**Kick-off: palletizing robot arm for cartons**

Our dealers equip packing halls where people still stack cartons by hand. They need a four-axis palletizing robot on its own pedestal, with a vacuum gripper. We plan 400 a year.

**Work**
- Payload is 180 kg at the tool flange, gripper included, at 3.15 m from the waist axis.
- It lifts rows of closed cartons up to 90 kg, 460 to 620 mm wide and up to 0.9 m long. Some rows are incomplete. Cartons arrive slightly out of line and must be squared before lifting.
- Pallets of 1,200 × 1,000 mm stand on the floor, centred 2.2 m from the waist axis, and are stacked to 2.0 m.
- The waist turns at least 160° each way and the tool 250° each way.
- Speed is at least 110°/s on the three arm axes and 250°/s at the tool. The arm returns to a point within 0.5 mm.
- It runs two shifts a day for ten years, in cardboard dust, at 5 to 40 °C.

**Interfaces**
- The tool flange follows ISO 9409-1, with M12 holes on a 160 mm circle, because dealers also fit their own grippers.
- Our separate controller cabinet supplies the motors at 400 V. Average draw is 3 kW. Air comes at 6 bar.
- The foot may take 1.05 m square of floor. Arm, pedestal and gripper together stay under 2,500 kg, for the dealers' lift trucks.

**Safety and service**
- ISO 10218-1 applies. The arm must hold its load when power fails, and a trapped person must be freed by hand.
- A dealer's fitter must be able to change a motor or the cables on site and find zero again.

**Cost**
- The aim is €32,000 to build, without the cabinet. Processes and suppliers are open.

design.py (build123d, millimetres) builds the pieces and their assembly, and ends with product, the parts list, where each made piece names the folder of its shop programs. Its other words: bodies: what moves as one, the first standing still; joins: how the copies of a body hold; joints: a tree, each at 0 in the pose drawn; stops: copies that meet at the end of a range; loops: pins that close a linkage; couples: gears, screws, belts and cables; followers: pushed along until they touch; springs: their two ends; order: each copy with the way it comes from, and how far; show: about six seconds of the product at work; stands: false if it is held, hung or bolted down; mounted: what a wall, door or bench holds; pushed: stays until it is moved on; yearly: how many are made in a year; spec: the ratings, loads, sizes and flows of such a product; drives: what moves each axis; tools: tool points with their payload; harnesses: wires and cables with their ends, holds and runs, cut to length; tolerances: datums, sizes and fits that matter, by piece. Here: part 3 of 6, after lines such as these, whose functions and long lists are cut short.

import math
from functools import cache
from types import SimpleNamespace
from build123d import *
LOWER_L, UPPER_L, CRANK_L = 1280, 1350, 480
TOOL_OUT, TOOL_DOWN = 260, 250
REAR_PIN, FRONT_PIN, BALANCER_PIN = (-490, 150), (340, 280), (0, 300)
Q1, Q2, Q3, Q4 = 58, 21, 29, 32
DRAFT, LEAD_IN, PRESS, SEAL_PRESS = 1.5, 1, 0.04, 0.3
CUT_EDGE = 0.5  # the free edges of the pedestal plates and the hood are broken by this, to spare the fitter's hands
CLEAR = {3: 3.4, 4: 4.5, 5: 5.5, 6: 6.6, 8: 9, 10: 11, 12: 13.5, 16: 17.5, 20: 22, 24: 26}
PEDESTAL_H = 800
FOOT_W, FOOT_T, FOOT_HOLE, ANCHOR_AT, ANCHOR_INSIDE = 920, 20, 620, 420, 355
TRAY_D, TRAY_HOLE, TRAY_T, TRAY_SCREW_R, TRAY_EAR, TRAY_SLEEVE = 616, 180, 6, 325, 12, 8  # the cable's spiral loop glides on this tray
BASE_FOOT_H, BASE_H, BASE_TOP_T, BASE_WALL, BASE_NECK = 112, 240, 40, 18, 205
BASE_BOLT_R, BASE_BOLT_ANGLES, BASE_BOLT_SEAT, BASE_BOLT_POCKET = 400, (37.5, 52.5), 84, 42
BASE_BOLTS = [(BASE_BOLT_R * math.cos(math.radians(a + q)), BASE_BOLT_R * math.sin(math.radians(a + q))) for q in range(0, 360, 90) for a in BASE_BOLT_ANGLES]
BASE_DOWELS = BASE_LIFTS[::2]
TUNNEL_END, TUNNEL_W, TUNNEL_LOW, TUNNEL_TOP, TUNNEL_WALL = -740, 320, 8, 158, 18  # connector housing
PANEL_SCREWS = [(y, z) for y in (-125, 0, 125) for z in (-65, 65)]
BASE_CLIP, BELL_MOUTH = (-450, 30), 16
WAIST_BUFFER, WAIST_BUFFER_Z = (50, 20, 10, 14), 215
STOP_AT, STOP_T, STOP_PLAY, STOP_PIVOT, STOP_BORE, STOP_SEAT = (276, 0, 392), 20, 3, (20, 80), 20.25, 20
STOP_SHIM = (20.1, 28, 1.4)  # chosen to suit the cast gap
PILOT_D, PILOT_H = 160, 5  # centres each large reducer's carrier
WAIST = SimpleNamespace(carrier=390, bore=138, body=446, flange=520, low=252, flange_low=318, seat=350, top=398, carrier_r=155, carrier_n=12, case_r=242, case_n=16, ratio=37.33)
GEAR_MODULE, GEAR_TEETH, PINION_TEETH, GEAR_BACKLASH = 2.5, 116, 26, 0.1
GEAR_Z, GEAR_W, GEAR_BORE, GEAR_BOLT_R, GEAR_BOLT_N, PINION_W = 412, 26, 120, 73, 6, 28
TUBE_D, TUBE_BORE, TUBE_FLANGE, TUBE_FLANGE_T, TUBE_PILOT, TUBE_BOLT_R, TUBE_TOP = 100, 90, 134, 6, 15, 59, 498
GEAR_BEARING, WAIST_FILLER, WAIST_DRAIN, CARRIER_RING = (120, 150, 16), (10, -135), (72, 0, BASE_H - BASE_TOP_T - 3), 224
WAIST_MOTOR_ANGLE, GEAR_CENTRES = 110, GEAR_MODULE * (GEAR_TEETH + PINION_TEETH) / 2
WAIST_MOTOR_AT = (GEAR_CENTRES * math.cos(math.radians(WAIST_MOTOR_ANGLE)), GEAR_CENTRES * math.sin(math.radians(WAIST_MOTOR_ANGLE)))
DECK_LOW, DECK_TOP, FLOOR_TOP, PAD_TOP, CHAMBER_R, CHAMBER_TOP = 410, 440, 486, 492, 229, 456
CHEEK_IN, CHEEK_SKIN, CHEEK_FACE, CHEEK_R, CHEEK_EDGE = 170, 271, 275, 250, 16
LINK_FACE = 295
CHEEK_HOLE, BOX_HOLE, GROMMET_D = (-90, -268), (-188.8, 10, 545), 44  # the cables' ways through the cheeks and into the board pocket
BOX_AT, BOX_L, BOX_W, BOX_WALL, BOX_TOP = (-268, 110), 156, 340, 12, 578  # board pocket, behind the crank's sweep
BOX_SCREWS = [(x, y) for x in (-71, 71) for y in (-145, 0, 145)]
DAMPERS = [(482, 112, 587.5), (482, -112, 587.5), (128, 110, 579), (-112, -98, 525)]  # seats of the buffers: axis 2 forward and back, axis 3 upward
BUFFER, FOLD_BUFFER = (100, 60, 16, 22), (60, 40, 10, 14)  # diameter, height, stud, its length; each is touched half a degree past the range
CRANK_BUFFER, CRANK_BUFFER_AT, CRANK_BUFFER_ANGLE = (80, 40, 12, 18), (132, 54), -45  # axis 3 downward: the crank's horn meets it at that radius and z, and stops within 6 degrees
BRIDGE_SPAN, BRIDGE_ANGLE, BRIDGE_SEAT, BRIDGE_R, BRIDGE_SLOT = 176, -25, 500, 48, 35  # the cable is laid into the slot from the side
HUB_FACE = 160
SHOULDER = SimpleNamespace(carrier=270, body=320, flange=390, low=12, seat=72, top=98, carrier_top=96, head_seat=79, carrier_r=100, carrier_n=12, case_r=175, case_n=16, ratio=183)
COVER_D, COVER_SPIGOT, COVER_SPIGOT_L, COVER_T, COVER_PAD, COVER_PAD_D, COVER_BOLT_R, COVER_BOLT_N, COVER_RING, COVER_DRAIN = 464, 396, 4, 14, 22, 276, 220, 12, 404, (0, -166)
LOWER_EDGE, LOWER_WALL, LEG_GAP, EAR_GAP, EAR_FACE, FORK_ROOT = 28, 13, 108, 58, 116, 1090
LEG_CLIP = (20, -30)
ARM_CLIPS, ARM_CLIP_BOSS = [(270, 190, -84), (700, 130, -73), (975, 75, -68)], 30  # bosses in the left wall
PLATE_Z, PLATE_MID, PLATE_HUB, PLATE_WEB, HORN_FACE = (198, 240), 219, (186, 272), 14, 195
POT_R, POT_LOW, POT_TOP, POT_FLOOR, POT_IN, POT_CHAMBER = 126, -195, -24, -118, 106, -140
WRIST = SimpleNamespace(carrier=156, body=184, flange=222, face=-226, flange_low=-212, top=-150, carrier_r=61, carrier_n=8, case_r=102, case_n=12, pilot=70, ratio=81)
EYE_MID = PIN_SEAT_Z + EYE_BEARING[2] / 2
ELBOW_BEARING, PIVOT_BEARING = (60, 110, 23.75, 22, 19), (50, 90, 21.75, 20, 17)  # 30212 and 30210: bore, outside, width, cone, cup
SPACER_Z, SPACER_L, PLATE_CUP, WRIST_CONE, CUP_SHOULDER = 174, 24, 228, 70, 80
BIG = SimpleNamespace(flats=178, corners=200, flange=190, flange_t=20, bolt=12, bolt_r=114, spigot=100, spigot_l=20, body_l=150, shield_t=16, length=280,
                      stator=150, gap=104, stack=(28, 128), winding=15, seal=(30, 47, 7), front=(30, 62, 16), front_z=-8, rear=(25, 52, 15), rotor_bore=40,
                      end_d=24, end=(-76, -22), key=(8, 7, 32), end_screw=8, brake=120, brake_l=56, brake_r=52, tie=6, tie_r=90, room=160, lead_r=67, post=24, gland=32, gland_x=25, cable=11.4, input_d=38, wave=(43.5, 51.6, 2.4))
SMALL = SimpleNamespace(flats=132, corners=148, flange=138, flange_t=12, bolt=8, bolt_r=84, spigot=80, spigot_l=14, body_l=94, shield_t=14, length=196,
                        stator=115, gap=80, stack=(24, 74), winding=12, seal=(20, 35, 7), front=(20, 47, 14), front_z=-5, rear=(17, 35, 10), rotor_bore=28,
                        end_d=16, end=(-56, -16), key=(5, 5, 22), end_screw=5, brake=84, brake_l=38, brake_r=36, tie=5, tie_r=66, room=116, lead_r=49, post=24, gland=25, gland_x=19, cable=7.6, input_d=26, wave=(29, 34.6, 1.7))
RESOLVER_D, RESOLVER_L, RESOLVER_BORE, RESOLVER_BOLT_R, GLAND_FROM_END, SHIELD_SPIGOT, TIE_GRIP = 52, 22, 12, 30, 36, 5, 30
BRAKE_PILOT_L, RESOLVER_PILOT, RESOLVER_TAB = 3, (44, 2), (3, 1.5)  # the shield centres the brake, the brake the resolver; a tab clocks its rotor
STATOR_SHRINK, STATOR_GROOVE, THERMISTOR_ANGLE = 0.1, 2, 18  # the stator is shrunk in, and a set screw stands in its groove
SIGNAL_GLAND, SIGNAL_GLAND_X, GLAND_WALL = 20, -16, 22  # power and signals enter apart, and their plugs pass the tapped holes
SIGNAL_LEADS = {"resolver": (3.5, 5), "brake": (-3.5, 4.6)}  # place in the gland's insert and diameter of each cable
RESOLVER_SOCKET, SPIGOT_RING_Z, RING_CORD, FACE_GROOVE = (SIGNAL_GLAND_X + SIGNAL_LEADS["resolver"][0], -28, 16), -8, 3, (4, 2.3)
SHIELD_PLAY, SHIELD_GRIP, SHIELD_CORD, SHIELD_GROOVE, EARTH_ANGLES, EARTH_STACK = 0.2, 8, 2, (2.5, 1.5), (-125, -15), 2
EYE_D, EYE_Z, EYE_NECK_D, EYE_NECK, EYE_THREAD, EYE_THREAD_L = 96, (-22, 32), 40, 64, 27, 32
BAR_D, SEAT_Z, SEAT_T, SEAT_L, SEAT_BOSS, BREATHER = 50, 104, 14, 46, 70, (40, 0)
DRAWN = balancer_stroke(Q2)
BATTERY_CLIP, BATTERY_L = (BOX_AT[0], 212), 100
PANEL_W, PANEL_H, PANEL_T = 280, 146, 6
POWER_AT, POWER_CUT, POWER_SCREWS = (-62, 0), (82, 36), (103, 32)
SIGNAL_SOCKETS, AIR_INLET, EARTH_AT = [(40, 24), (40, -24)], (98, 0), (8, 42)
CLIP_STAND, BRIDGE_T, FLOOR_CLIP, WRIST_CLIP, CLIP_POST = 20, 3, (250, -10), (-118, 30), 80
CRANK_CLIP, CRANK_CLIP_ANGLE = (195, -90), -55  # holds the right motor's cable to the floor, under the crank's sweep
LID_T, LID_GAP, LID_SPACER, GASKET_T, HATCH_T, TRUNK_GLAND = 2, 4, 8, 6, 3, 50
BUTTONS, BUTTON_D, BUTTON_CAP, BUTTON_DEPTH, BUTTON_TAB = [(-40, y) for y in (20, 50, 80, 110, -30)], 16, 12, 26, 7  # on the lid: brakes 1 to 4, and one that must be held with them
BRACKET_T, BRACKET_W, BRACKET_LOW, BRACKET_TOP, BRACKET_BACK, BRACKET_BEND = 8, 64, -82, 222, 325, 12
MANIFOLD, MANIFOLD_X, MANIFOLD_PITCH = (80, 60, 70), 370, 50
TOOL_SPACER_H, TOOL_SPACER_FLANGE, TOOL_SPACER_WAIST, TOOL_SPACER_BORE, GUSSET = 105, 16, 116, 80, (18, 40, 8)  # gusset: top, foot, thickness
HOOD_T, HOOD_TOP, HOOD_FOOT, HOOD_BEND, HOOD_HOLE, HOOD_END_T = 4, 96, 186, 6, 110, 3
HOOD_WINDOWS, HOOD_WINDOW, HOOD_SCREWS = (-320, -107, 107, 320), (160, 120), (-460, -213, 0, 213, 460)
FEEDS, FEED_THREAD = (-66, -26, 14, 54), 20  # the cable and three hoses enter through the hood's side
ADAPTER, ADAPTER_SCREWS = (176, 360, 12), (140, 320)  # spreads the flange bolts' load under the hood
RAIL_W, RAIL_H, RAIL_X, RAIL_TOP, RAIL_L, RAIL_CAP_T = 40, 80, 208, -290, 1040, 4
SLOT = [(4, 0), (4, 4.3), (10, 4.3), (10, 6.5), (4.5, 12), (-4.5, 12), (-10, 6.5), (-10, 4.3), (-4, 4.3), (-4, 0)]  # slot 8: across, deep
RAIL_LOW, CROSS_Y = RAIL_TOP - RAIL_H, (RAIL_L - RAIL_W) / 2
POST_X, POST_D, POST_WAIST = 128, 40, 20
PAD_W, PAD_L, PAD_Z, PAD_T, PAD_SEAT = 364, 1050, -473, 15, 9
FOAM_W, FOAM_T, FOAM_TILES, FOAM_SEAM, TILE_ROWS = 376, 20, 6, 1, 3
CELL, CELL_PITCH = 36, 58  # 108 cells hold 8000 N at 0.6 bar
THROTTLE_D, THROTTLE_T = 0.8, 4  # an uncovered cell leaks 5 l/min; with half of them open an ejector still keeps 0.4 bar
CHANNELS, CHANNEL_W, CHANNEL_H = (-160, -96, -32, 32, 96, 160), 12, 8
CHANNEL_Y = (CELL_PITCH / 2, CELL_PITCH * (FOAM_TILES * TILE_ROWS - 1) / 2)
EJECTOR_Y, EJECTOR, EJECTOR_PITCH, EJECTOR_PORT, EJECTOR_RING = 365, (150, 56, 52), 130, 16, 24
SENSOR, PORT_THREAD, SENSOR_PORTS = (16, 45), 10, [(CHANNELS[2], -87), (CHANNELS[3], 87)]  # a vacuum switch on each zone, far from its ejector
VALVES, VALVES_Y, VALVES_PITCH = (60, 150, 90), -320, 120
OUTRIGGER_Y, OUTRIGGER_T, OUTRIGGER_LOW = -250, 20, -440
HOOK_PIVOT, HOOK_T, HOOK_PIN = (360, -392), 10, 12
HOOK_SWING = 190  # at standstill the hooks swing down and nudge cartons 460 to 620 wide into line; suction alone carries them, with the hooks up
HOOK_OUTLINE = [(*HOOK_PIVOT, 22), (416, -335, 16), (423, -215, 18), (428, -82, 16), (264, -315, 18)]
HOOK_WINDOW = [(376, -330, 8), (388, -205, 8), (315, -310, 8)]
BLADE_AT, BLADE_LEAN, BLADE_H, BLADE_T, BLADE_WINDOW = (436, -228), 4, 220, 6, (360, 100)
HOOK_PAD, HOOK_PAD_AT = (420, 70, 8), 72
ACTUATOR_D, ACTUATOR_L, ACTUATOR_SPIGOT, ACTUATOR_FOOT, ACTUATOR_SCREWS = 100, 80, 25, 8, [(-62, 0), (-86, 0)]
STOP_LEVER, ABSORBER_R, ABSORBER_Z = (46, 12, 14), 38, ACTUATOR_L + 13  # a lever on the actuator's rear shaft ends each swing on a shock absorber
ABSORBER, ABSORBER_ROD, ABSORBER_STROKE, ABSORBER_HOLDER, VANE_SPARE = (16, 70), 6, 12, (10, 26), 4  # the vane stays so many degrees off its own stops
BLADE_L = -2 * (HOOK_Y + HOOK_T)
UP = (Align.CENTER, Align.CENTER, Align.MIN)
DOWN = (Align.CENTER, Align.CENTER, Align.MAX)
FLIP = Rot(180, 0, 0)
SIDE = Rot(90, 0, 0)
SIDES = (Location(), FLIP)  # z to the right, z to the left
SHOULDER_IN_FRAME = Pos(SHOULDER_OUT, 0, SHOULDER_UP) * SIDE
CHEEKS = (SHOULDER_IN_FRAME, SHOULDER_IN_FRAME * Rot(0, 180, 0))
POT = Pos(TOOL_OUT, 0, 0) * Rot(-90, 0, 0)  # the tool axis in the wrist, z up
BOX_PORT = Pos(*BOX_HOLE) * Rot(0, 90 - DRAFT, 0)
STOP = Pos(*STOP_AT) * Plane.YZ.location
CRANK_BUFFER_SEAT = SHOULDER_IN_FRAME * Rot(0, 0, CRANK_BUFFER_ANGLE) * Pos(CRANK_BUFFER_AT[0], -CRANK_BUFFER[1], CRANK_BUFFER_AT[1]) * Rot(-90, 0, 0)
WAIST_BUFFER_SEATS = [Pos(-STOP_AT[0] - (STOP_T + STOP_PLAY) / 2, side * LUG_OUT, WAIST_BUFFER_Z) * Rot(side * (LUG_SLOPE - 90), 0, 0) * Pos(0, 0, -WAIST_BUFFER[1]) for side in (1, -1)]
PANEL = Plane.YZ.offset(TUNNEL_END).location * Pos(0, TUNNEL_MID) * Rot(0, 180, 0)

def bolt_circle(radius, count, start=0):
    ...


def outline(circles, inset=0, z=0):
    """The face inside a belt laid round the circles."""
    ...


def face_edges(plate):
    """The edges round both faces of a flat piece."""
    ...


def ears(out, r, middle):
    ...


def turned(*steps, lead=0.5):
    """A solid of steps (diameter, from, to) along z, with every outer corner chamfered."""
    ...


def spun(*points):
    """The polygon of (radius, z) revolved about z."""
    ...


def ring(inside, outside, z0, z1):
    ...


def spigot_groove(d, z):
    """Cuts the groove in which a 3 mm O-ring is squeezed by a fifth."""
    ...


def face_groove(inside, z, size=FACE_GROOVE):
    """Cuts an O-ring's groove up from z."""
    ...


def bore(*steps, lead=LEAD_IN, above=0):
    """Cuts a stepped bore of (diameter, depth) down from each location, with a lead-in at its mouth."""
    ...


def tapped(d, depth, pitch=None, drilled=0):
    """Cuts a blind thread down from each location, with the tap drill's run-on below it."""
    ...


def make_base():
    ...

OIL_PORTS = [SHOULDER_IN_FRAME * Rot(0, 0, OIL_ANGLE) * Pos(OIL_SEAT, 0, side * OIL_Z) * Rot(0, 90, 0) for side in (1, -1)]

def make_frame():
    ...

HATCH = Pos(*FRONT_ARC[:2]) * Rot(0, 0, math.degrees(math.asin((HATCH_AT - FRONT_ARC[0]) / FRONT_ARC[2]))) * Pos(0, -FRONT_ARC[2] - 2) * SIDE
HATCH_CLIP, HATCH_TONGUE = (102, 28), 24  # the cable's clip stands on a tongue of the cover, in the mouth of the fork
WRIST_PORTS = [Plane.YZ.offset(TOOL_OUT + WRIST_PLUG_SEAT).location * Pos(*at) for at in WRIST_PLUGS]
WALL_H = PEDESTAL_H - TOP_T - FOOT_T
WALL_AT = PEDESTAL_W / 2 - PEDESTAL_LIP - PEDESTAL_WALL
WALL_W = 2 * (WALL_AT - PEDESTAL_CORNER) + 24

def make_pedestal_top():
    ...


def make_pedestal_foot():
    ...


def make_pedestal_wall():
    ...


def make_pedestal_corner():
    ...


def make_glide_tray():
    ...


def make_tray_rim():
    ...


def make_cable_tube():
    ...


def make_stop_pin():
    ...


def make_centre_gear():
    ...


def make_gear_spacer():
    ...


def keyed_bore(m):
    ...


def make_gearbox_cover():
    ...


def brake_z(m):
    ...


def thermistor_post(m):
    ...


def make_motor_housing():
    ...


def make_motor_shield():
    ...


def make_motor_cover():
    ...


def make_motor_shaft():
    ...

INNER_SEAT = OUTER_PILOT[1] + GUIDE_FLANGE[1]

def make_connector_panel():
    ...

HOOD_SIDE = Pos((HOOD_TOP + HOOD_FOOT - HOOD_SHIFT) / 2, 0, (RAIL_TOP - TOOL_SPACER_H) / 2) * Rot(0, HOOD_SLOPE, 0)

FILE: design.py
def make_hood_end():
    with BuildPart() as end:
        with BuildSketch() as face:
            Polygon((HOOD_TOP, -TOOL_SPACER_H), (-HOOD_TOP, -TOOL_SPACER_H), (-HOOD_FOOT - 2, RAIL_TOP + 1), (HOOD_FOOT + 2, RAIL_TOP + 1), align=None)
            fillet(face.vertices().group_by(Axis.Y)[-1], HOOD_BEND + HOOD_T)
        extrude(amount=HOOD_END_T)
        chamfer(face_edges(end), CUT_EDGE)
    return end.part


def rail_section():
    """Outline and void of the 40 x 80 slotted profile."""
    w, h = RAIL_W / 2, RAIL_H / 2
    half = [(w, 2 - h), *[(w - deep, y - across) for y in (-w, w) for across, deep in SLOT], (w, h - 2), (w - 2, h), *[(across, h - deep) for across, deep in SLOT], (2 - w, h)]
    void = [(17, -7), (17, 7), (11, 7), (4, 14), (-4, 14), (-11, 7)]
    return half + [(-x, -y) for x, y in half], void + [(-x, -y) for x, y in void]


def rail(length):
    outer, void = rail_section()
    with BuildPart() as bar:
        with BuildSketch():
            Polygon(*outer, align=None)
            Polygon(*void, align=None, mode=Mode.SUBTRACT)
        extrude(amount=length / 2, both=True)
    return bar.part


RAIL_JOINTS = [Pos(RAIL_W / 2, y, z) * Rot(0, 90, 0) for z in (-CROSS_Y, CROSS_Y) for y in (-RAIL_W / 2, RAIL_W / 2)]
CROSS_L = 2 * RAIL_X - RAIL_W


def make_long_rail():
    with BuildPart() as bar:
        add(rail(RAIL_L))
        with Locations(*RAIL_JOINTS):
            CounterBoreHole(CLEAR[8] / 2, 7, 13)
    return bar.part


def make_cross_rail():
    with BuildPart() as bar:
        add(rail(CROSS_L))
        with Locations(*SIDES), Locations((0, 0, CROSS_L / 2)), GridLocations(0, RAIL_W, 1, 2):
            tapped(8, 22)
    return bar.part


def make_pad_post():
    high, r, waist = RAIL_LOW - PAD_Z, POST_D / 2, POST_WAIST / 2
    with BuildPart() as post:
        with BuildSketch(Plane.XZ):
            Polygon((0, 0), (r, 0), (r, 5), (waist, 22), (waist, high - 22), (r, high - 5), (r, high), (0, high), align=None)
        revolve(axis=Axis.Z)
        Hole(CLEAR[8] / 2)
    return post.part


PAD_SCREWS = [(x, y) for y in (-CROSS_Y, CROSS_Y, OUTRIGGER_Y + OUTRIGGER_T / 2, -OUTRIGGER_Y - OUTRIGGER_T / 2) for x in (-POST_X, POST_X)]


def make_suction_plate():
    with BuildPart() as plate:
        with BuildSketch():
            RectangleRounded(PAD_W, PAD_L, 10)
        extrude(amount=PAD_T)
        with BuildSketch():  # two vacuum zones, each a comb of channels
            with PolarLocations(0, 2):
                with Locations(*[(x, sum(CHANNEL_Y) / 2) for x in CHANNELS]):
                    SlotCenterToCenter(CHANNEL_Y[1] - CHANNEL_Y[0], CHANNEL_W, rotation=90)
                with Locations((0, EJECTOR_Y)):
                    SlotCenterToCenter(2 * CHANNELS[-1], CHANNEL_W)
        extrude(amount=CHANNEL_H, mode=Mode.SUBTRACT)
        with GridLocations(0, 2 * EJECTOR_Y, 1, 2):
            Hole(EJECTOR_PORT / 2)
            with GridLocations(EJECTOR_PITCH, 36, 2, 2):
                Hole(5 / 2)
        with Locations(*SENSOR_PORTS):
            Hole(PORT_THREAD / 2)
        with Locations(FLIP), Locations(*PAD_SCREWS):
            CounterBoreHole(CLEAR[8] / 2, 7, PAD_SEAT)
    return plate.part


def cells(rows):
    return [Pos(x, 0) * row for x in CHANNELS for row in GridLocations(0, CELL_PITCH, 1, rows).local_locations]


def make_throttle_plate():
    """It closes the channels, and lets each foam cell draw through one fine hole."""
    with BuildPart() as plate:
        with BuildSketch():
            RectangleRounded(FOAM_W, PAD_L, 10)
        extrude(amount=THROTTLE_T)
        with Locations(*cells(FOAM_TILES * TILE_ROWS)):
            Hole(THROTTLE_D / 2)
        with Locations(*PAD_SCREWS):
            Hole(7)
    return plate.part


def make_suction_foam():
    with BuildPart() as foam:
        with BuildSketch():
            RectangleRounded(FOAM_W, TILE_ROWS * CELL_PITCH - FOAM_SEAM, 4)
            with Locations(*cells(TILE_ROWS)):
                RectangleRounded(CELL, CELL, 8, mode=Mode.SUBTRACT)
        extrude(amount=FOAM_T)
    return foam.part


OUTRIGGER_SEAT = RAIL_LOW - 39


def outrigger_blank():
    half = [(0, OUTRIGGER_LOW), (POST_X - 30, OUTRIGGER_LOW), (POST_X - 14, PAD_Z), (POST_X + 14, PAD_Z), (RAIL_X - 30, OUTRIGGER_SEAT), (RAIL_X + 30, OUTRIGGER_SEAT),
            (HOOK_PIVOT[0] + 22, HOOK_PIVOT[1] - 22), (HOOK_PIVOT[0] + 22, RAIL_LOW), (0, RAIL_LOW)]
    with BuildPart() as blank:
        with BuildSketch() as side:
            Polygon(*half, align=None)
            fillet(side.vertices().group_by(Axis.X)[-1], 18)
            mirror(about=Plane.YZ)
        extrude(amount=OUTRIGGER_T)
    return blank.part


def make_outrigger():
    with BuildPart() as beam:
        add(outrigger_blank())
        with Locations(HOOK_PIVOT):
            Hole(ACTUATOR_SPIGOT / 2)
            with Locations(*ACTUATOR_SCREWS):
                Hole(8 / 2)
        with Locations((-HOOK_PIVOT[0], HOOK_PIVOT[1])):
            Hole(10 / 2)
        for side in (1, -1):
            with Locations(Pos(side * RAIL_X, RAIL_LOW, OUTRIGGER_T / 2) * SIDE):
                Hole(CLEAR[8] / 2)
            with Locations(Pos(side * POST_X, PAD_Z, OUTRIGGER_T / 2) * SIDE):
                tapped(8, 22)
    return beam.part


def hook_cheek_blank():
    with BuildPart() as blank:
        extrude(outline(HOOK_OUTLINE), HOOK_T, dir=(0, 0, 1))
        extrude(outline(HOOK_WINDOW), HOOK_T, dir=(0, 0, 1), mode=Mode.SUBTRACT)
    return blank.part


def make_hook_cheek():
    with BuildPart() as cheek:
        add(hook_cheek_blank())
        with Locations(HOOK_PIVOT):
            Hole(HOOK_PIN / 2 + 1)
    return cheek.part


def make_hook_drive_cheek():
    with BuildPart() as cheek:
        add(hook_cheek_blank())
        with Locations(HOOK_PIVOT):
            Box(HOOK_PIN, HOOK_PIN, 2 * HOOK_T, mode=Mode.SUBTRACT)
    return cheek.part


def make_hook_pad():
    with BuildPart() as pad:
        with BuildSketch():
            RectangleRounded(*HOOK_PAD[:2], 8)
        extrude(amount=HOOK_PAD[2])
    return pad.part


def make_hook_blade():
    with BuildPart() as blade:
        with BuildSketch():
            Rectangle(BLADE_L, BLADE_H)
            with Locations((0, -20)):
                RectangleRounded(*BLADE_WINDOW, 12, mode=Mode.SUBTRACT)
        extrude(amount=BLADE_T)
    return blade.part


# ---------------------------------------------------------------- bought parts

HEADS = {3: (5.5, 2.5), 4: (7, 3), 5: (8.5, 4), 6: (10, 5), 8: (13, 6), 10: (16, 8), 12: (18, 10), 16: (24, 14), 20: (30, 17), 24: (36, 19)}  # ISO 4762: head, key


def hexagon(flats, z0, z1, mode=Mode.ADD):
    add(Solid.extrude(Face(Wire.make_polygon([Vector(flats / math.sqrt(3), 0, z0).rotate(Axis.Z, 60 * k) for k in range(6)])), (0, 0, z1 - z0)), mode=mode)


def cap_screw(d, length):
    head, key = HEADS[d]
    with BuildPart() as screw:
        add(turned((d, -length, 0), lead=0))
        add(spun((0, 0), (head / 2, 0), (head / 2, 0.9 * d), (head / 2 - 0.1 * d, d), (0, d)))
        hexagon(key, 0.45 * d, d, Mode.SUBTRACT)
    return screw.part


def countersunk_screw(d, length, head):
    with BuildPart() as screw:
        add(spun((0, 0), (head / 2, 0), (d / 2, (d - head) / 2), (d / 2, -length), (0, -length)))
        hexagon(2 * d / 3, -0.4 * d, 0, Mode.SUBTRACT)
    return screw.part


def shoulder_screw(length, thread):
    with BuildPart() as screw:
        add(turned((10, -thread, 0), (HOOK_PIN - 0.04, 0, length), (18, length, length + 8), lead=0))
        hexagon(6, length + 3, length + 8, Mode.SUBTRACT)
    return screw.part


def set_screw(d, length):
    """Or a taper plug; its top lies on z = 0."""
    with BuildPart() as screw:
        Cylinder(d / 2, length, align=DOWN)
        hexagon(d / 2, -5, 0, Mode.SUBTRACT)
    return screw.part


def hex_nut(d, flats, high, collar=0):
    with BuildPart() as nut:
        hexagon(flats, 0, high)
        Cylinder(0.45 * flats, high + collar, align=UP)
        Hole(d / 2)
    return nut.part


def standoff(d, flats, high):
    with BuildPart() as post:
        hexagon(flats, 0, high)
        Cylinder(d / 2, 2 * d, align=DOWN)
        with Locations((0, 0, high)):
            Hole(d / 2, 2.5 * d)
    return post.part


def plain(inside, outside, width):
    """A washer, bush, dowel or cell; a wave washer is a ring of its working height."""
    with BuildPart() as part:
        add(turned((outside, 0, width), lead=0.3))
        if inside:
            Hole(inside / 2)
    return part.part


def lock_nut(d, outside, high):
    """DIN 981."""
    with BuildPart() as nut:
        add(spun((d / 2, 0), (outside / 2 - 4, 0), (outside / 2, 2.5), (outside / 2, high), (d / 2, high)))
        with PolarLocations(outside / 2, 4):
            Box(5, 6, 3 * high, mode=Mode.SUBTRACT)
    return nut.part


def o_ring(inside, cord):
    with BuildPart() as seal:
        Torus((inside + cord) / 2, cord / 2)
    return seal.part


def spigot_ring(d):
    return o_ring(d - 1.8 * RING_CORD, RING_CORD)


def face_ring(groove):
    return o_ring(groove + 1, RING_CORD)


def lip_seal(d, outside, width):
    """DIN 3760, its air side on z = 0."""
    r, rim = d / 2, (outside + SEAL_PRESS) / 2
    with BuildPart() as seal:
        add(spun((r + 2, 0), (rim, 0), (rim, width), (rim - 2, width), (rim - 2, 2.5), (r + 3.5, 2.5), (r + 3, width - 0.5), (r + 1.5, width - 0.5), (r, 0.72 * width), (r + 2, 2)))
    return seal.part


def end_cap(d, width):
    rim = (d + SEAL_PRESS) / 2
    with BuildPart() as cap:
        add(spun((d / 2 - 2, 0), (rim, 0), (rim, width), (0, width), (0, width - 2), (d / 2 - 2, width - 2)))
    return cap.part


def outer_ring(d, outside, width):
    """Of a sealed bearing, with its rolling elements and shields."""
    r, h = d / 2, (outside - d) / 2
    with BuildPart() as race:
        add(spun((r + 0.34 * h, 0.6), (r + 0.7 * h, 0.6), (r + 0.7 * h, 0), (r + h, 0), (r + h, width), (r + 0.7 * h, width), (r + 0.7 * h, width - 0.6), (r + 0.34 * h, width - 0.6),
                 (r + 0.34 * h, 0.7 * width), (r + 0.22 * h, 0.5 * width), (r + 0.34 * h, 0.3 * width)))
    return race.part


def inner_ring(d, outside, width):
    r, h = d / 2 - 0.03, (outside - d) / 2
    with BuildPart() as race:
        add(spun((d / 2, 0), (r + 0.34 * h, 0), (r + 0.34 * h, 0.3 * width), (r + 0.22 * h, 0.5 * width), (r + 0.34 * h, 0.7 * width), (r + 0.34 * h, width), (d / 2, width)))
    return race.part


def raceway(d, outside, z):
    """Radius of a taper roller bearing's cup at z from its back."""
    return d / 2 + 0.29 * (outside - d) + z * math.tan(math.radians(16))


def taper_cup(d, outside, width, cone, cup):
    with BuildPart() as race:
        add(spun((raceway(d, outside, 0), 0), (outside / 2 - 1, 0), (outside / 2, 1), (outside / 2, cup), (raceway(d, outside, cup), cup)))
    return race.part


def taper_cone(d, outside, width, cone, cup):
    """With its rollers and cage."""
    front, rib = width - cone, d / 2 + 0.22 * (outside - d)
    with BuildPart() as race:
        add(spun((d / 2, front), (d / 2 + 5, front), (d / 2 + 5, front + 1.5), (raceway(d, outside, front + 1.5) - 0.03, front + 1.5), (raceway(d, outside, cup) - 0.03, cup), (rib, cup + 1.5), (rib, width), (d / 2, width)))
    return race.part


def make_circlip():
    with BuildPart() as clip:
        add(ring(64, 75, 0, 2.5))
        with Locations((35, 0)):
            Box(12, 12, 6, mode=Mode.SUBTRACT)
    return clip.part


def parallel_key(m):
    with BuildPart() as key:
        with BuildSketch():
            SlotOverall(m.key[2], m.key[0])
        extrude(amount=m.key[1])
    return key.part


def main_bearings(r, z0, z1):
    """The contour along which a reducer's case runs on its carrier: two angular-contact rows, with the pin ring and discs between."""
    return [(r, z0), (r, z0 + 8), (r - 8, z0 + 16), (r - 8, z1 - 14), (r, z1 - 6), (r, z1)]


def make_waist_case():
    w = WAIST
    with BuildPart() as case:
        add(spun(*main_bearings(w.carrier / 2 + 0.04, w.low, w.top), (w.body / 2 - 6, w.top), (w.body / 2 - 0.04, w.seat + 24), (w.body / 2 - 0.04, w.seat), (w.flange / 2, w.seat),
                 (w.flange / 2, w.flange_low), (w.body / 2, w.flange_low), (w.body / 2, w.low + 20), (w.body / 2 - 10, w.low)))
        spigot_groove(w.body, w.seat - SPIGOT_RING_Z)
        with PolarLocations(w.case_r, w.case_n):
            Hole(CLEAR[12] / 2)
    return case.part


def make_waist_carrier():
    w = WAIST
    with BuildPart() as carrier:
        add(spun((w.carrier / 2, BASE_H), *main_bearings(w.carrier / 2, w.low, w.top), (w.bore / 2, w.top), (w.bore / 2, 380), (w.bore / 2 + 5, 375), (w.bore / 2, 370),
                 (w.bore / 2, BASE_H + PILOT_H + 1), (PILOT_D / 2, BASE_H + PILOT_H + 1), (PILOT_D / 2, BASE_H)))
        face_groove(CARRIER_RING, BASE_H)
        with Locations((0, 0, BASE_H)), PolarLocations(w.carrier_r, w.carrier_n):
            Hole(16 / 2, 34)
    return carrier.part


def make_waist_input():
    r, top = WAIST.bore / 2 - 0.04, CHAMBER_TOP + GEAR_BEARING[2]
    with BuildPart() as sleeve:
        add(spun((54, 300), (r, 300), (r, 370), (r + 5, 375), (r, 380), (r, WAIST.top + 1), (86, WAIST.top + 1), (86, GEAR_Z), (GEAR_BORE / 2, GEAR_Z), (GEAR_BORE / 2, top), (54, top)))
        with Locations((0, 0, GEAR_Z)), PolarLocations(GEAR_BOLT_R, GEAR_BOLT_N, WAIST_MOTOR_ANGLE):
            Hole(8 / 2, 12)
    return sleeve.part


def make_shoulder_case():
    s = SHOULDER
    with BuildPart() as case:
        add(spun(*main_bearings(s.carrier / 2 + 0.04, s.low, s.carrier_top), (s.carrier / 2 + 2, s.top), (s.flange / 2, s.top), (s.flange / 2, s.seat), (s.body / 2 - 0.04, s.seat), (s.body / 2 - 0.04, s.low + 2), (s.body / 2 - 2, s.low)))
        spigot_groove(s.body, s.seat + SPIGOT_RING_Z)
        with PolarLocations(s.case_r, s.case_n):
            Hole(CLEAR[12] / 2)
    return case.part


def make_shoulder_carrier():
    s = SHOULDER
    with BuildPart() as carrier:
        add(spun((s.carrier / 2, 0), *main_bearings(s.carrier / 2, s.low, s.carrier_top), (BIG.input_d / 2 + 1, s.carrier_top), (BIG.input_d / 2 + 1, 42), (0, 42), (0, PILOT_H + 1), (PILOT_D / 2, PILOT_H + 1), (PILOT_D / 2, 0)))
        face_groove(CARRIER_RING, 0)
        with Locations((0, 0, s.carrier_top)), PolarLocations(s.carrier_r, s.carrier_n):
            CounterBoreHole(CLEAR[16] / 2, 13, s.carrier_top - s.head_seat)
    return carrier.part


def make_wrist_case():
    w = WRIST
    with BuildPart() as case:
        add(spun(*main_bearings(w.carrier / 2 + 0.04, w.face + 3, w.top), (w.body / 2 - 2, w.top), (w.body / 2 - 0.03, w.top - 2), (w.body / 2 - 0.03, POT_LOW), (w.flange / 2, POT_LOW),
                 (w.flange / 2, w.flange_low), (w.body / 2, w.flange_low), (w.body / 2, w.face + 3)))
        spigot_groove(w.body, POT_LOW - SPIGOT_RING_Z)
        with PolarLocations(w.case_r, w.case_n, 15):
            Hole(CLEAR[8] / 2, 300)
    return case.part


def make_wrist_carrier():
    w = WRIST
    with BuildPart() as carrier:
        add(spun((w.carrier / 2, w.face), *main_bearings(w.carrier / 2, w.face + 3, w.top), (SMALL.input_d / 2 + 1, w.top), (SMALL.input_d / 2 + 1, -188), (0, -188), (0, w.face + 5), (w.pilot / 2, w.face + 5), (w.pilot / 2, w.face)))
        with Locations((0, 0, w.face)), PolarLocations(w.carrier_r, w.carrier_n, 22.5):
            Hole(8 / 2, 20)
    return carrier.part


def input_gear(m):
    with BuildPart() as gear:
        add(turned((m.input_d, m.end[0] - 2, m.end[1])))
        keyed_bore(m)
    return gear.part


def stator_stack(m):
    with BuildPart() as stack:
        add(ring(m.gap, m.stator + STATOR_SHRINK, *m.stack))
        with Locations((0, -m.stator / 2)):
            Box(6.05, 2 * STATOR_GROOVE, 400, mode=Mode.SUBTRACT)
        with PolarLocations((m.gap + m.stator) / 4 - 2, 12):
            Box(10, 14, 400, mode=Mode.SUBTRACT)
    return stack.part


def stator_winding(m):
    with BuildPart() as winding:
        with Locations((0, 0, sum(m.stack) / 2)), PolarLocations((m.gap + m.stator) / 4 - 2, 12):
            Box(10, 14, m.stack[1] - m.stack[0])
        for z in (m.stack[0] - m.winding, m.stack[1]):
            add(ring(m.gap + 3, m.stator - 8, z, z + m.winding))
        with BuildSketch(Plane.XY.offset(m.stack[1] + 2)):  # the posts that carry the sockets of phases and thermistor
            with Locations((0, m.lead_r)):
                SlotOverall(m.post, 10)
            with Locations(thermistor_post(m)):
                Circle(5)
        extrude(amount=brake_z(m) + m.brake_l - m.stack[1])
    return winding.part


def magnet_rotor(m):
    with BuildPart() as rotor:
        add(ring(m.rotor_bore, m.gap - 1.6, *m.stack))
        with PolarLocations(m.gap / 2, 8):
            Box(8, 3, 400, mode=Mode.SUBTRACT)
    return rotor.part


def brake_socket(m):
    return 1 - m.brake_r, 14, m.brake_l + 7


def brake_body(m):
    hub, disc, pilot = m.end_d / 2 + 9, m.brake_r - 5, m.rear[1] / 2 - 5.015
    with BuildPart() as body:
        add(spun((pilot - 1.5, -BRAKE_PILOT_L), (pilot, -BRAKE_PILOT_L), (pilot, 0), (m.brake / 2, 0), (m.brake / 2, m.brake_l), (hub, m.brake_l), (hub, 13.2), (disc, 13.2), (disc, 5.8), (pilot - 1.5, 5.8)))
        with Locations((0, 0, m.brake_l)):
            bore((RESOLVER_PILOT[0], RESOLVER_PILOT[1] + 0.5), lead=0.3)
        with PolarLocations(m.brake_r, 3, 90):
            Hole(CLEAR[5] / 2)
        with Locations((0, 0, m.brake_l)), PolarLocations(RESOLVER_BOLT_R, 2):
            Hole(3 / 2, 8)
        with Locations(brake_socket(m)):
            Box(7.5, 5.8, 7, align=DOWN)
    return body.part


def brake_disc(m):
    with BuildPart() as disc:
        add(turned((2 * m.brake_r - 13, 6, 13), (m.end_d + 14, 13, m.brake_l - 4), lead=0))
        keyed_bore(m)
        with Locations(Pos(0, 0, 6) * FLIP):
            bore((m.end_d, 1), lead=0.3)
    return disc.part


def make_resolver_stator():
    with BuildPart() as stator:
        extrude(outline(ears(RESOLVER_BOLT_R, 4, RESOLVER_D / 2 + 1)), 3, dir=(0, 0, 1))
        Cylinder(RESOLVER_D / 2, RESOLVER_L, align=UP)
        Cylinder(RESOLVER_PILOT[0] / 2 - 0.015, RESOLVER_PILOT[1], align=DOWN)
        with Locations(RESOLVER_SOCKET):
            Box(16, 14, 4.5, align=(Align.CENTER, Align.MIN, Align.CENTER))
        Hole(16.5)
        with PolarLocations(RESOLVER_BOLT_R, 2):
            Hole(CLEAR[3] / 2)
    return stator.part


def make_resolver_rotor():
    with BuildPart() as rotor:
        add(plain(RESOLVER_BORE, 32, RESOLVER_L - 4))
        with Locations((RESOLVER_BORE / 2, 0, RESOLVER_L - 5)):
            Box(2 * RESOLVER_TAB[1] - 0.4, RESOLVER_TAB[0] - 0.02, 6, align=DOWN)
    return rotor.part


def make_button_body():
    with BuildPart() as body:
        add(turned((BUTTON_D - 2, -BUTTON_DEPTH, -15), (BUTTON_D, -15, 0), (BUTTON_D + 2, 0, 2), lead=0))
        chamfer(body.edges().sort_by(Axis.Z)[-1], 0.8)
        with Locations((0, 0, 2)):
            bore((BUTTON_CAP + 0.04, 2.5), (BUTTON_CAP + 1.6, 6), lead=0)
        with Locations((0, 0, -BUTTON_DEPTH)), GridLocations(8, 0, 2, 1):
            Box(0.5, 2.8, BUTTON_TAB, align=DOWN)
    return body.part


def make_button_cap():
    """Its stem stands on the contact spring, which holds its collar under the body's lip."""
    with BuildPart() as cap:
        add(turned((4, -4, -1.5), (BUTTON_CAP + 1.4, -1.5, -0.5), (BUTTON_CAP, -0.5, 2.3), lead=0))
    return cap.part


def gland(thread, inside):
    """A cable gland or round panel socket, its thread toward -z."""
    with BuildPart() as body:
        add(turned((thread, -9, 0), (thread + 2, 0, thread + 4), lead=0))
        hexagon(thread + 4, 0, 5)
        hexagon(thread + 4, 10, thread - 2)
        if inside:
            Hole(inside / 2)
    return body.part


def make_signal_gland():
    with BuildPart() as body:
        add(gland(SIGNAL_GLAND, 0))
        for x, d in SIGNAL_LEADS.values():
            with Locations((x, 0)):
                Hole(d / 2)
    return body.part


def make_power_socket():
    with BuildPart() as socket:
        Box(POWER_SCREWS[0] + 12, POWER_SCREWS[1] + 12, 4, align=UP)
        Box(POWER_CUT[0] + 10, POWER_CUT[1] + 7, 28, align=UP)
        Box(POWER_CUT[0] - 4, POWER_CUT[1] - 4, 14, align=DOWN)
        with Locations((0, 0, 28)):
            Box(*POWER_CUT, 14, align=DOWN, mode=Mode.SUBTRACT)
        with GridLocations(*POWER_SCREWS, 2, 2):
            Hole(CLEAR[4] / 2)
    return socket.part


def clip_centre(d):
    return (0, d / 2 + 11, d / 2 + 2)


def p_clip(d):
    """DIN 3016, the cable along x."""
    with BuildPart() as clip:
        with BuildSketch(Plane.YZ):
            with Locations((d / 4 + 2, 1)):
                Rectangle(d / 2 + 18, 2)
            with Locations(clip_centre(d)[1:]):
                Circle(d / 2 + 1.9)
                Circle(d / 2, mode=Mode.SUBTRACT)
        extrude(amount=7.5, both=True)
        Hole(CLEAR[6] / 2, 3)
    return clip.part


def nut_clip(d):
    """With a captive nut: it is put round the laid cable and screwed from outside."""
    with BuildPart() as clip:
        add(p_clip(d))
        with Locations((0, 0, 2)):
            add(hex_nut(6, 10, 5.2))
    return clip.part


def grommet(*holes):
    """Holes are (y, diameter)."""
    with BuildPart() as bush:
        add(turned((GROMMET_D + 2, -12, 0), (GROMMET_D + 8, 0, 3), lead=0))
        for y, d in holes:
            with Locations((0, y)):
                Hole(d / 2)
    return bush.part


def make_stop_pivot():
    with BuildPart() as pin:
        add(plain(0, *STOP_PIVOT))
        with Locations((0, 0, STOP_PIVOT[1])):
            Hole(10 / 2, 18)
    return pin.part


def buffer(d, high, stud, stud_l):
    with BuildPart() as body:
        add(turned((stud, -stud_l, 0), (d, 0, high), lead=0))
        fillet(body.edges().sort_by(Axis.Z)[-1], min(8, high / 5))
    return body.part


def make_hook_bush():
    with BuildPart() as bush:
        add(turned((20, -0.9, 0), (HOOK_PIN + 2, 0, HOOK_T), lead=0))
        Hole(HOOK_PIN / 2 + 0.02)
    return bush.part


def block(size, pitch, along):
    """A valve terminal or manifold that hangs under z = 0 on two M6 screws."""
    with BuildPart() as unit:
        Box(*size, align=DOWN)
        chamfer(unit.edges().filter_by(Axis.Z), 4)
        with PolarLocations(pitch / 2, 2, along):
            Hole(6 / 2, 14)
    return unit.part


def make_ejector():
    with BuildPart() as ejector:
        Box(*EJECTOR[:2], 8, align=UP)
        Box(EJECTOR_PITCH - 16, *EJECTOR[1:], align=UP)
        Hole(EJECTOR_PORT / 2, 30)
        face_groove(EJECTOR_RING, 0)
        with GridLocations(EJECTOR_PITCH, 36, 2, 2):
            Hole(CLEAR[5] / 2)
    return ejector.part


def make_vacuum_switch():
    d, high = SENSOR
    with BuildPart() as switch:
        add(turned((PORT_THREAD, -6, 0), (d, 0, high)))
        hexagon(d + 1, 1, 9)
        Hole(1.5, 8)
    return switch.part


def make_rail_cap():
    with BuildPart() as cap:
        with BuildSketch():
            RectangleRounded(RAIL_W, RAIL_H, 3)
        extrude(amount=RAIL_CAP_T)
        with BuildSketch():
            Polygon(*rail_section()[1], align=None)
            offset(amount=PRESS / 2, kind=Kind.INTERSECTION)
        extrude(amount=-8)
    return cap.part


ACTUATOR_PORTS = [Pos(0, -ACTUATOR_D / 2 - 1, z) * SIDE for z in (28, 56)]
ABSORBERS = [Rot(0, 0, HOOK_SWING / 2 - swung) * Pos(ABSORBER_R, side * STOP_LEVER[1] / 2, ABSORBER_Z) * Rot(90 * side, 0, 0) for swung, side in ((0, 1), (HOOK_SWING, -1))]  # on their noses


def make_actuator_case():
    """Its foot lies on z = 0, and its spigot carries the shaft through the outrigger."""
    with BuildPart() as case:
        add(turned((ACTUATOR_SPIGOT - 0.04, -OUTRIGGER_T - 0.9, 0), (ACTUATOR_D, 0, ACTUATOR_L), lead=LEAD_IN))
        extrude(outline([(0, 0, 30), (*ACTUATOR_SCREWS[1], 12)]), ACTUATOR_FOOT, dir=(0, 0, 1))
        add(turned((17.05, -OUTRIGGER_T - 1, 12), (ACTUATOR_D - 20, 12, ACTUATOR_L - 12), (17.05, ACTUATOR_L - 12, ACTUATOR_L), lead=0), mode=Mode.SUBTRACT)
        with Locations(*ACTUATOR_SCREWS):
            Hole(CLEAR[8] / 2)
        with Locations(*ACTUATOR_PORTS):
            Cylinder(9, 4, align=DOWN)
            Hole(PORT_THREAD / 2, 7)
            Hole(2, 14)
        with Locations(*[Rot(0, 0, a) * Pos(26, y, ACTUATOR_L / 2) for a, y in ((VANE_SPARE, 8), (-HOOK_SWING - VANE_SPARE, -8))]):
            Box(32, 8, ACTUATOR_L - 24)
        with Locations(*ABSORBERS), Locations((0, 0, -ABSORBER_HOLDER[0])):
            Box(ABSORBER[0] + 8, 2 * (ABSORBER_Z - ACTUATOR_L) + 2, ABSORBER_HOLDER[1] - ABSORBER_HOLDER[0], align=DOWN)
            Hole(ABSORBER[0] / 2, ABSORBER_HOLDER[1])
    return case.part


def make_actuator_vane():
    with BuildPart() as vane:
        add(turned((17, -OUTRIGGER_T - 1, ABSORBER_Z), lead=0))
        with Locations(Pos(0, 0, ABSORBER_Z) * Rot(0, 0, HOOK_SWING / 2)):
            Cylinder(15, STOP_LEVER[2])
            Box(*STOP_LEVER, align=(Align.MIN, Align.CENTER, Align.CENTER))
        with Locations((0, 0, -OUTRIGGER_T - 1)):
            Box(HOOK_PIN - 0.02, HOOK_PIN - 0.02, HOOK_T - 0.5, align=DOWN)
        with Locations(Pos(0, 0, -OUTRIGGER_T - HOOK_T - 0.5) * FLIP):
            tapped(5, 14)
        with Locations((20, 0, ACTUATOR_L / 2)):
            Box(39, 8, ACTUATOR_L - 24.1)
    return vane.part


def make_shock_absorber():
    """Its nose, on z = 0, is the fixed stop."""
    with BuildPart() as body:
        add(turned((ABSORBER[0], -ABSORBER[1], 0)))
        bore((ABSORBER_ROD + 0.04, 8), (ABSORBER_ROD + 5.04, 14 + ABSORBER_STROKE), lead=0)
    return body.part


def make_absorber_plunger():
    with BuildPart() as plunger:
        add(turned((ABSORBER_ROD + 5, -14 - ABSORBER_STROKE, -8 - ABSORBER_STROKE), (ABSORBER_ROD, -8 - ABSORBER_STROKE, 0), lead=0))
        fillet(plunger.edges().sort_by(Axis.Z)[-1], 2)
    return plunger.part


def make_flow_control():
    """A swivel elbow with its setting screw on top."""
    with BuildPart() as valve:
        add(turned((PORT_THREAD, -6, 0), (16, 0, 16), (6, 16, 24)))
        with Locations((0, 0, 8)):
            Box(20, 12, 12)
        Hole(2, 8)
    return valve.part


# ---------------------------------------------------------------- where everything stands

def spot(place, x=0, y=0, z=0):
    return [round(v, 4) for v in (place * Pos(x, y, z)).position]


def way(place, x=0, y=0, z=0):
    return [round(v, 7) for v in ((place * Pos(x, y, z)).position - place.position).normalized()]


def up(place, z):
    return place * Pos(0, 0, z)

def aimed(place, target):
    """That place, turned about its z until x points at the target."""
    return Plane(place.position, x_dir=target.position - place.position, z_dir=way(place, z=1)).location


BASE_AT = Pos(0, 0, PEDESTAL_H) * Rot(0, 0, -90)
FRAME_AT = BASE_AT * Rot(0, 0, Q1)
SHOULDER_AT = FRAME_AT * SHOULDER_IN_FRAME
LOWER_AT = SHOULDER_AT * Rot(0, 0, 90 - Q2)
CRANK_AT = SHOULDER_AT * Rot(0, 0, -Q3)
ROD_AT = CRANK_AT * Pos(-CRANK_L, 0) * Rot(0, 0, Q3 + 90 - Q2)
ELBOW_AT = LOWER_AT * Pos(LOWER_L, 0) * Rot(0, 0, Q2 - 90)
UPPER_AT = ELBOW_AT * Rot(0, 0, -Q3)
WRIST_AT = UPPER_AT * Pos(UPPER_L, 0) * Rot(0, 0, Q3)
POT_AT = WRIST_AT * POT
TOOL_AT = up(POT_AT, -TOOL_DOWN) * Rot(0, 0, Q4)
PANEL_AT, HATCH_PLACE = BASE_AT * PANEL, LOWER_AT * HATCH
BRIDGE_AT = up(FRAME_AT, BRIDGE_SEAT) * Rot(0, 0, BRIDGE_ANGLE)
LID_AT = FRAME_AT * Pos(*BOX_AT, BOX_TOP)
BUTTON_PLACES = [LID_AT * Pos(*at, LID_GAP + LID_T) for at in BUTTONS]
MANIFOLD_AT = WRIST_AT * Pos(MANIFOLD_X, BRACKET_TOP) * Rot(-90, 0, 0)

WALLS = [Rot(0, 0, a) * Pos(0, -WALL_AT, FOOT_T + WALL_H / 2) * SIDE for a in range(0, 360, 90)]
CORNERS = [Rot(0, 0, a) * Pos(0, -(WALL_AT + WALL_W / 2) / math.sqrt(2), FOOT_T + WALL_H / 2) * SIDE for a in range(45, 360, 90)]
GEARBOXES = [FRAME_AT * cheek for cheek in CHEEKS[::-1]]  # axis 2 on the left, axis 3 on the right
CARRIERS = [up(LOWER_AT * FLIP, HUB_FACE), up(CRANK_AT, HUB_FACE)]
BIG_MOTORS = [FRAME_AT * Pos(*WAIST_MOTOR_AT, PAD_TOP) * Rot(0, 0, -90), *[up(at, CHEEK_FACE + COVER_PAD) for at in GEARBOXES]]
WRIST_MOTOR = up(POT_AT, POT_FLOOR) * Rot(0, 0, 180)
MOTORS = [(at, BIG) for at in BIG_MOTORS] + [(WRIST_MOTOR, SMALL)]
BIG_ROTORS = [BIG_MOTORS[0] * Rot(0, 0, WAIST_MOTOR_ANGLE - 90 + 180 / PINION_TEETH), *BIG_MOTORS[1:]]  # a gap of the pinion faces the centre gear
RESOLVERS = [up(at, brake_z(m) + m.brake_l) for at, m in MOTORS]
RESOLVER_ROTORS = [up(at, brake_z(BIG) + BIG.brake_l) for at in BIG_ROTORS] + RESOLVERS[3:]
PLUGS = [*[FRAME_AT * port for port in OIL_PORTS], *[at * Pos(*COVER_DRAIN, CHEEK_FACE + COVER_T) for at in GEARBOXES], FRAME_AT * Pos(*WAIST_FILLER, FLOOR_TOP),
         BASE_AT * Pos(*WAIST_DRAIN) * FLIP, *[WRIST_AT * port for port in WRIST_PORTS]]

PINS = [SHOULDER_AT * Pos(*REAR_PIN, LINK_FACE), ELBOW_AT * Pos(*REAR_PIN, LINK_FACE), ELBOW_AT * Pos(*FRONT_PIN, HORN_FACE) * FLIP, WRIST_AT * Pos(*FRONT_PIN, HORN_FACE) * FLIP,
        SHOULDER_AT * Pos(*BALANCER_PIN, -CHEEK_FACE) * FLIP, up(ELBOW_AT * FLIP, CHEEK_FACE)]  # lower link, upper link, balancer; the last is the left elbow shaft's end
EYES = [aimed(up(pin, EYE_MID), up(PINS[k ^ 1], EYE_MID)) for k, pin in enumerate(PINS)]
ROD_EYES = [ROD_AT, ROD_AT * Pos(LOWER_L, 0)]
LINKS = [eye * Pos(EYE_NECK, 0) * Rot(0, 90, 0) for eye in (EYES[0], EYES[2])]
BALANCER_AT = EYES[5] * Rot(0, 90, 0)
SEAT_AT = up(BALANCER_AT, SEAT_Z + DRAWN)
SPRINGS_AT = {"outer": up(SEAT_AT, SEAT_T), "inner": up(SEAT_AT, SEAT_T + INNER_SEAT)}
ROD_SPACERS = [*ROD_EYES, EYES[5] * FLIP]
ELBOW_SIDES, WRIST_SIDES = [ELBOW_AT * side for side in SIDES], [WRIST_AT * side for side in SIDES]
PIVOT_CUPS = [up(ELBOW_AT, SPACER_Z + SPACER_L + PIVOT_BEARING[2]) * FLIP, up(ELBOW_AT, PLATE_CUP), *[up(at, WRIST_CONE - PIVOT_BEARING[2]) for at in WRIST_SIDES]]

TRUNK_CLIP, BATTERY_D, ARM_CLIP, MOTOR_CLIP = 32, 26, 19, 17
POCKET_HOLES = {"signal": (-10, 14), "brake": (9, 16)}  # the two bundles enter the board pocket apart
LID_CLIP_AT = LID_AT * Pos(*BOX_SCREWS[4], LID_GAP + LID_T + 2) * Rot(0, 0, 90) * FLIP  # its loop hangs down, and keeps the cable under the crank's sweep
CRANK_CLIP_AT = FRAME_AT * Pos(*CRANK_CLIP, FLOOR_TOP) * Rot(0, 0, CRANK_CLIP_ANGLE)
TUNNEL_CLIP_AT = BASE_AT * Pos(*BASE_CLIP, TUNNEL_TOP - TUNNEL_WALL) * FLIP
BATTERY_CLIP_AT = FRAME_AT * Pos(*BATTERY_CLIP, PAD_TOP)
BATTERY_AT = BATTERY_CLIP_AT * Pos(*clip_centre(BATTERY_D)) * Rot(0, 90, 0) * Pos(0, 0, 8 - BATTERY_L / 2)
GROMMETS = [SHOULDER_AT * Pos(*CHEEK_HOLE) * side * Pos(0, 0, CHEEK_SKIN) for side in SIDES] + [FRAME_AT * BOX_PORT]
CLIPS = [FRAME_AT * Pos(*FLOOR_CLIP, FLOOR_TOP), LOWER_AT * Pos(*LEG_CLIP, CLIP_POST - LEG_GAP), HATCH_PLACE * Pos(*HATCH_CLIP) * FLIP,
         *[UPPER_AT * Pos(x, y, z + ARM_CLIP_BOSS) * Rot(0, 0, 170) for x, y, z in ARM_CLIPS], POT_AT * Pos(*WRIST_CLIP, POT_FLOOR + 4 + CLIP_STAND) * Rot(0, 0, 45)]

HOOK_SIDES = [TOOL_AT * Rot(0, 0, a) * SIDE for a in (0, 180)]  # z runs outward along the gripper
OUTRIGGERS = [up(at, -OUTRIGGER_Y - OUTRIGGER_T) for at in HOOK_SIDES]
HOOK_PINS = [at * Pos(*HOOK_PIVOT, OUTRIGGER_Y + OUTRIGGER_T) for at in HOOK_SIDES]
ACTUATORS = [at * Pos(*HOOK_PIVOT, OUTRIGGER_T) for at in OUTRIGGERS]
ABSORBER_PLACES, PLUNGERS_OUT = [at * each for at in ACTUATORS for each in ABSORBERS], (0, ABSORBER_STROKE) * 2
BLADES = [at * Pos(*BLADE_AT) * Rot(0, 0, -BLADE_LEAN) * Rot(0, 90, 0) for at in HOOK_SIDES]
FEED_PLACES = [TOOL_AT * HOOD_SIDE * Pos(x, 0, HOOD_T / 2) for x in FEEDS]
LONG_RAILS = [at * Pos(RAIL_X, RAIL_LOW + RAIL_H / 2) for at in HOOK_SIDES]
CROSS_RAILS = [at * Pos(0, RAIL_LOW + RAIL_H / 2, CROSS_Y) * Rot(0, 90, 0) for at in HOOK_SIDES]
HOOD_SEATS = [TOOL_AT * Pos(side * RAIL_X, y, RAIL_TOP) for side in (1, -1) for y in HOOD_SCREWS]
OUTRIGGER_SEATS = [at * Pos(side * RAIL_X, RAIL_LOW, OUTRIGGER_T / 2) * SIDE for at in OUTRIGGERS for side in (1, -1)]
POSTS = [TOOL_AT * Pos(x, y, PAD_Z) for x, y in PAD_SCREWS[:4]]
SLOT_NUTS = HOOD_SEATS + OUTRIGGER_SEATS + [up(at, RAIL_LOW - PAD_Z) * FLIP * Rot(0, 0, 90) for at in POSTS]
PAD_AT = up(TOOL_AT, PAD_Z - PAD_T)
EJECTORS = [TOOL_AT * Pos(0, y, PAD_Z) for y in (-EJECTOR_Y, EJECTOR_Y)]
SENSORS = [TOOL_AT * Pos(*at, PAD_Z) for at in SENSOR_PORTS]
ADAPTER_AT = up(TOOL_AT, -TOOL_SPACER_H - HOOD_T - ADAPTER[2])
VALVES_AT = TOOL_AT * Pos(0, VALVES_Y, -TOOL_SPACER_H - HOOD_T)


def make_slot_nut():
    with BuildPart() as nut:
        with BuildSketch(Plane.XZ):
            Polygon((-7, -4.3), (-7, -8), (-4, -11), (4, -11), (7, -8), (7, -4.3), align=None)
        extrude(amount=11, both=True)
        Hole(8 / 2)
    return nut.part


def at_each(piece, places, pattern=(Location(),), z=0):
    return [place * each * Pos(0, 0, z) * piece for place in places for each in pattern]


def grid(points):
    return [Pos(*point) for point in points]


if __name__ == "__main__":
    assembly = Compound(children=[
        *at_each(make_pedestal_foot(), [Pos()]),  # Pedestal foot
        *at_each(make_pedestal_wall(), WALLS),  # Pedestal wall
        *at_each(make_pedestal_corner(), CORNERS),  # Pedestal corner
        BASE_AT * make_pedestal_top(),  # Pedestal top-1
        *at_each(plain(0, 16, 45), [BASE_AT], grid(BASE_DOWELS), -25),  # Base dowel
        BASE_AT * make_glide_tray(),  # Glide tray-1
        up(BASE_AT, TRAY_T) * make_tray_rim(),  # Tray rim-1
        *at_each(plain(6.3, TRAY_SLEEVE, TRAY_T), [BASE_AT], bolt_circle(TRAY_SCREW_R, 4, 45)),  # Tray sleeve
        *at_each(cap_screw(6, 16), [BASE_AT], bolt_circle(TRAY_SCREW_R, 4, 45), TRAY_T),  # Tray screw

        BASE_AT * make_base(),  # Base-1
        *at_each(cap_screw(24, 110), [BASE_AT], grid(BASE_BOLTS), BASE_BOLT_SEAT),  # Base bolt
        *at_each(buffer(*WAIST_BUFFER), [BASE_AT], WAIST_BUFFER_SEATS),  # Waist buffer
        PANEL_AT * make_connector_panel(),  # Connector panel-1
        *at_each(cap_screw(6, 16), [PANEL_AT], grid(PANEL_SCREWS), PANEL_T),  # Panel screw
        PANEL_AT * Pos(*POWER_AT, PANEL_T) * make_power_socket(),  # Power socket-1
        *at_each(cap_screw(4, 10), [PANEL_AT * Pos(*POWER_AT)], GridLocations(*POWER_SCREWS, 2, 2).locations, PANEL_T + 4),  # Socket screw
        *at_each(gland(25, 0), [PANEL_AT], grid(SIGNAL_SOCKETS), PANEL_T),  # Signal socket
        PANEL_AT * Pos(*AIR_INLET, PANEL_T) * gland(20, 6),  # Air inlet-1
        PANEL_AT * Pos(*EARTH_AT, -EARTH_STACK) * FLIP * cap_screw(6, 8),  # Earth screw-1
        TUNNEL_CLIP_AT * nut_clip(TRUNK_CLIP),  # Large clip-1
        BASE_AT * Pos(*BASE_CLIP, TUNNEL_TOP) * cap_screw(6, 30),  # Tunnel clip screw-1
        up(BASE_AT, BASE_H + PILOT_H) * make_cable_tube(),  # Cable tube-1
        up(BASE_AT, BASE_H + PILOT_H + SPIGOT_RING_Z) * spigot_ring(TUBE_D),  # Tube O-ring-1
        *at_each(cap_screw(5, 16), [BASE_AT], bolt_circle(TUBE_BOLT_R, 4, 45), BASE_H + PILOT_H + TUBE_FLANGE_T),  # Tube screw

        BASE_AT * make_waist_carrier(),  # Waist reducer carrier-1
        FRAME_AT * make_waist_case(),  # Waist reducer case-1
        FRAME_AT * make_waist_input(),  # Waist reducer input-1
        up(FRAME_AT, WAIST.seat - SPIGOT_RING_Z) * spigot_ring(WAIST.body),  # Waist O-ring-1
        *at_each(face_ring(CARRIER_RING), [*CARRIERS, up(BASE_AT, BASE_H)], z=FACE_GROOVE[1] / 2),  # Carrier O-ring
        *at_each(cap_screw(16, 70), [up(BASE_AT, BASE_H - BASE_TOP_T) * FLIP], bolt_circle(WAIST.carrier_r, WAIST.carrier_n)),  # Waist carrier bolt
        *at_each(cap_screw(12, 55), [up(FRAME_AT, WAIST.flange_low) * FLIP], bolt_circle(WAIST.case_r, WAIST.case_n)),  # Waist case bolt
        up(FRAME_AT, GEAR_Z) * Rot(0, 0, WAIST_MOTOR_ANGLE) * make_centre_gear(),  # Centre gear-1
        *at_each(cap_screw(8, 35), [FRAME_AT], bolt_circle(GEAR_BOLT_R, GEAR_BOLT_N, WAIST_MOTOR_ANGLE), GEAR_Z + GEAR_W),  # Gear screw
        up(FRAME_AT, GEAR_Z + GEAR_W) * make_gear_spacer(),  # Gear spacer-1
        up(FRAME_AT, CHAMBER_TOP) * outer_ring(*GEAR_BEARING),  # Gear bearing outer ring-1
        up(FRAME_AT, CHAMBER_TOP) * inner_ring(*GEAR_BEARING),  # Gear bearing inner ring-1
        FRAME_AT * make_frame(),  # Frame-1
        up(FRAME_AT, PAD_TOP - 1) * FLIP * lip_seal(TUBE_D, 120, 12),  # Waist seal-1
        up(FRAME_AT * STOP, STOP_PLAY / 2) * make_stop_pin(),  # Stop pin-1
        up(FRAME_AT * STOP, -STOP_SEAT) * make_stop_pivot(),  # Stop pivot-1
        *[up(FRAME_AT * STOP, z) * plain(*STOP_SHIM) for z in (0, STOP_T + STOP_PLAY - STOP_SHIM[2])],  # Stop shim
        *at_each(buffer(*BUFFER), [FRAME_AT], grid(DAMPERS)),  # Buffer
        FRAME_AT * CRANK_BUFFER_SEAT * buffer(*CRANK_BUFFER),  # Crank buffer-1
        *at_each(set_screw(16, 10), PLUGS),  # Oil plug

        *at_each(make_shoulder_case(), GEARBOXES, z=HUB_FACE),  # Shoulder reducer case
        *at_each(make_shoulder_carrier(), CARRIERS),  # Shoulder reducer carrier
        *at_each(input_gear(BIG), BIG_MOTORS[1:]),  # Shoulder reducer input gear
        *at_each(spigot_ring(SHOULDER.body), GEARBOXES, z=HUB_FACE + SHOULDER.seat + SPIGOT_RING_Z),  # Shoulder O-ring
        *at_each(cap_screw(12, 45), GEARBOXES, bolt_circle(SHOULDER.case_r, SHOULDER.case_n), HUB_FACE + SHOULDER.top),  # Shoulder case bolt
        *at_each(cap_screw(16, 110), CARRIERS, bolt_circle(SHOULDER.carrier_r, SHOULDER.carrier_n), SHOULDER.head_seat),  # Shoulder carrier bolt
        *at_each(make_gearbox_cover(), GEARBOXES, z=CHEEK_FACE),  # Gearbox cover
        *at_each(face_ring(COVER_RING), GEARBOXES, z=CHEEK_FACE + FACE_GROOVE[1] / 2),  # Cover O-ring
        *at_each(cap_screw(10, 30), GEARBOXES, bolt_circle(COVER_BOLT_R, COVER_BOLT_N), CHEEK_FACE + COVER_T),  # Cover bolt

        *at_each(make_motor_housing(), BIG_MOTORS),  # Motor housing
        *at_each(make_motor_shield(), BIG_MOTORS),  # Motor shield
        *at_each(make_motor_cover(), BIG_MOTORS),  # Motor cover
        *at_each(make_motor_shaft(), BIG_ROTORS),  # Motor shaft
        *at_each(stator_stack(BIG), BIG_MOTORS),  # Motor stator
        *at_each(stator_winding(BIG), BIG_MOTORS),  # Motor winding
        *at_each(magnet_rotor(BIG), BIG_MOTORS),  # Motor rotor
        *at_each(outer_ring(*BIG.front), BIG_MOTORS, z=BIG.front_z),  # Motor front bearing outer ring
        *at_each(inner_ring(*BIG.front), BIG_MOTORS, z=BIG.front_z),  # Motor front bearing inner ring
        *at_each(outer_ring(*BIG.rear), BIG_MOTORS, z=BIG.body_l - SHIELD_SPIGOT),  # Motor rear bearing outer ring
        *at_each(inner_ring(*BIG.rear), BIG_MOTORS, z=BIG.body_l - SHIELD_SPIGOT),  # Motor rear bearing inner ring
        *at_each(lip_seal(*BIG.seal), BIG_MOTORS, [FLIP], BIG.spigot_l - 8),  # Motor seal
        *at_each(spigot_ring(BIG.spigot), BIG_MOTORS, z=SPIGOT_RING_Z),  # Motor O-ring
        *at_each(plain(*BIG.wave), BIG_MOTORS, z=BIG.body_l - SHIELD_SPIGOT + BIG.rear[2]),  # Motor wave washer
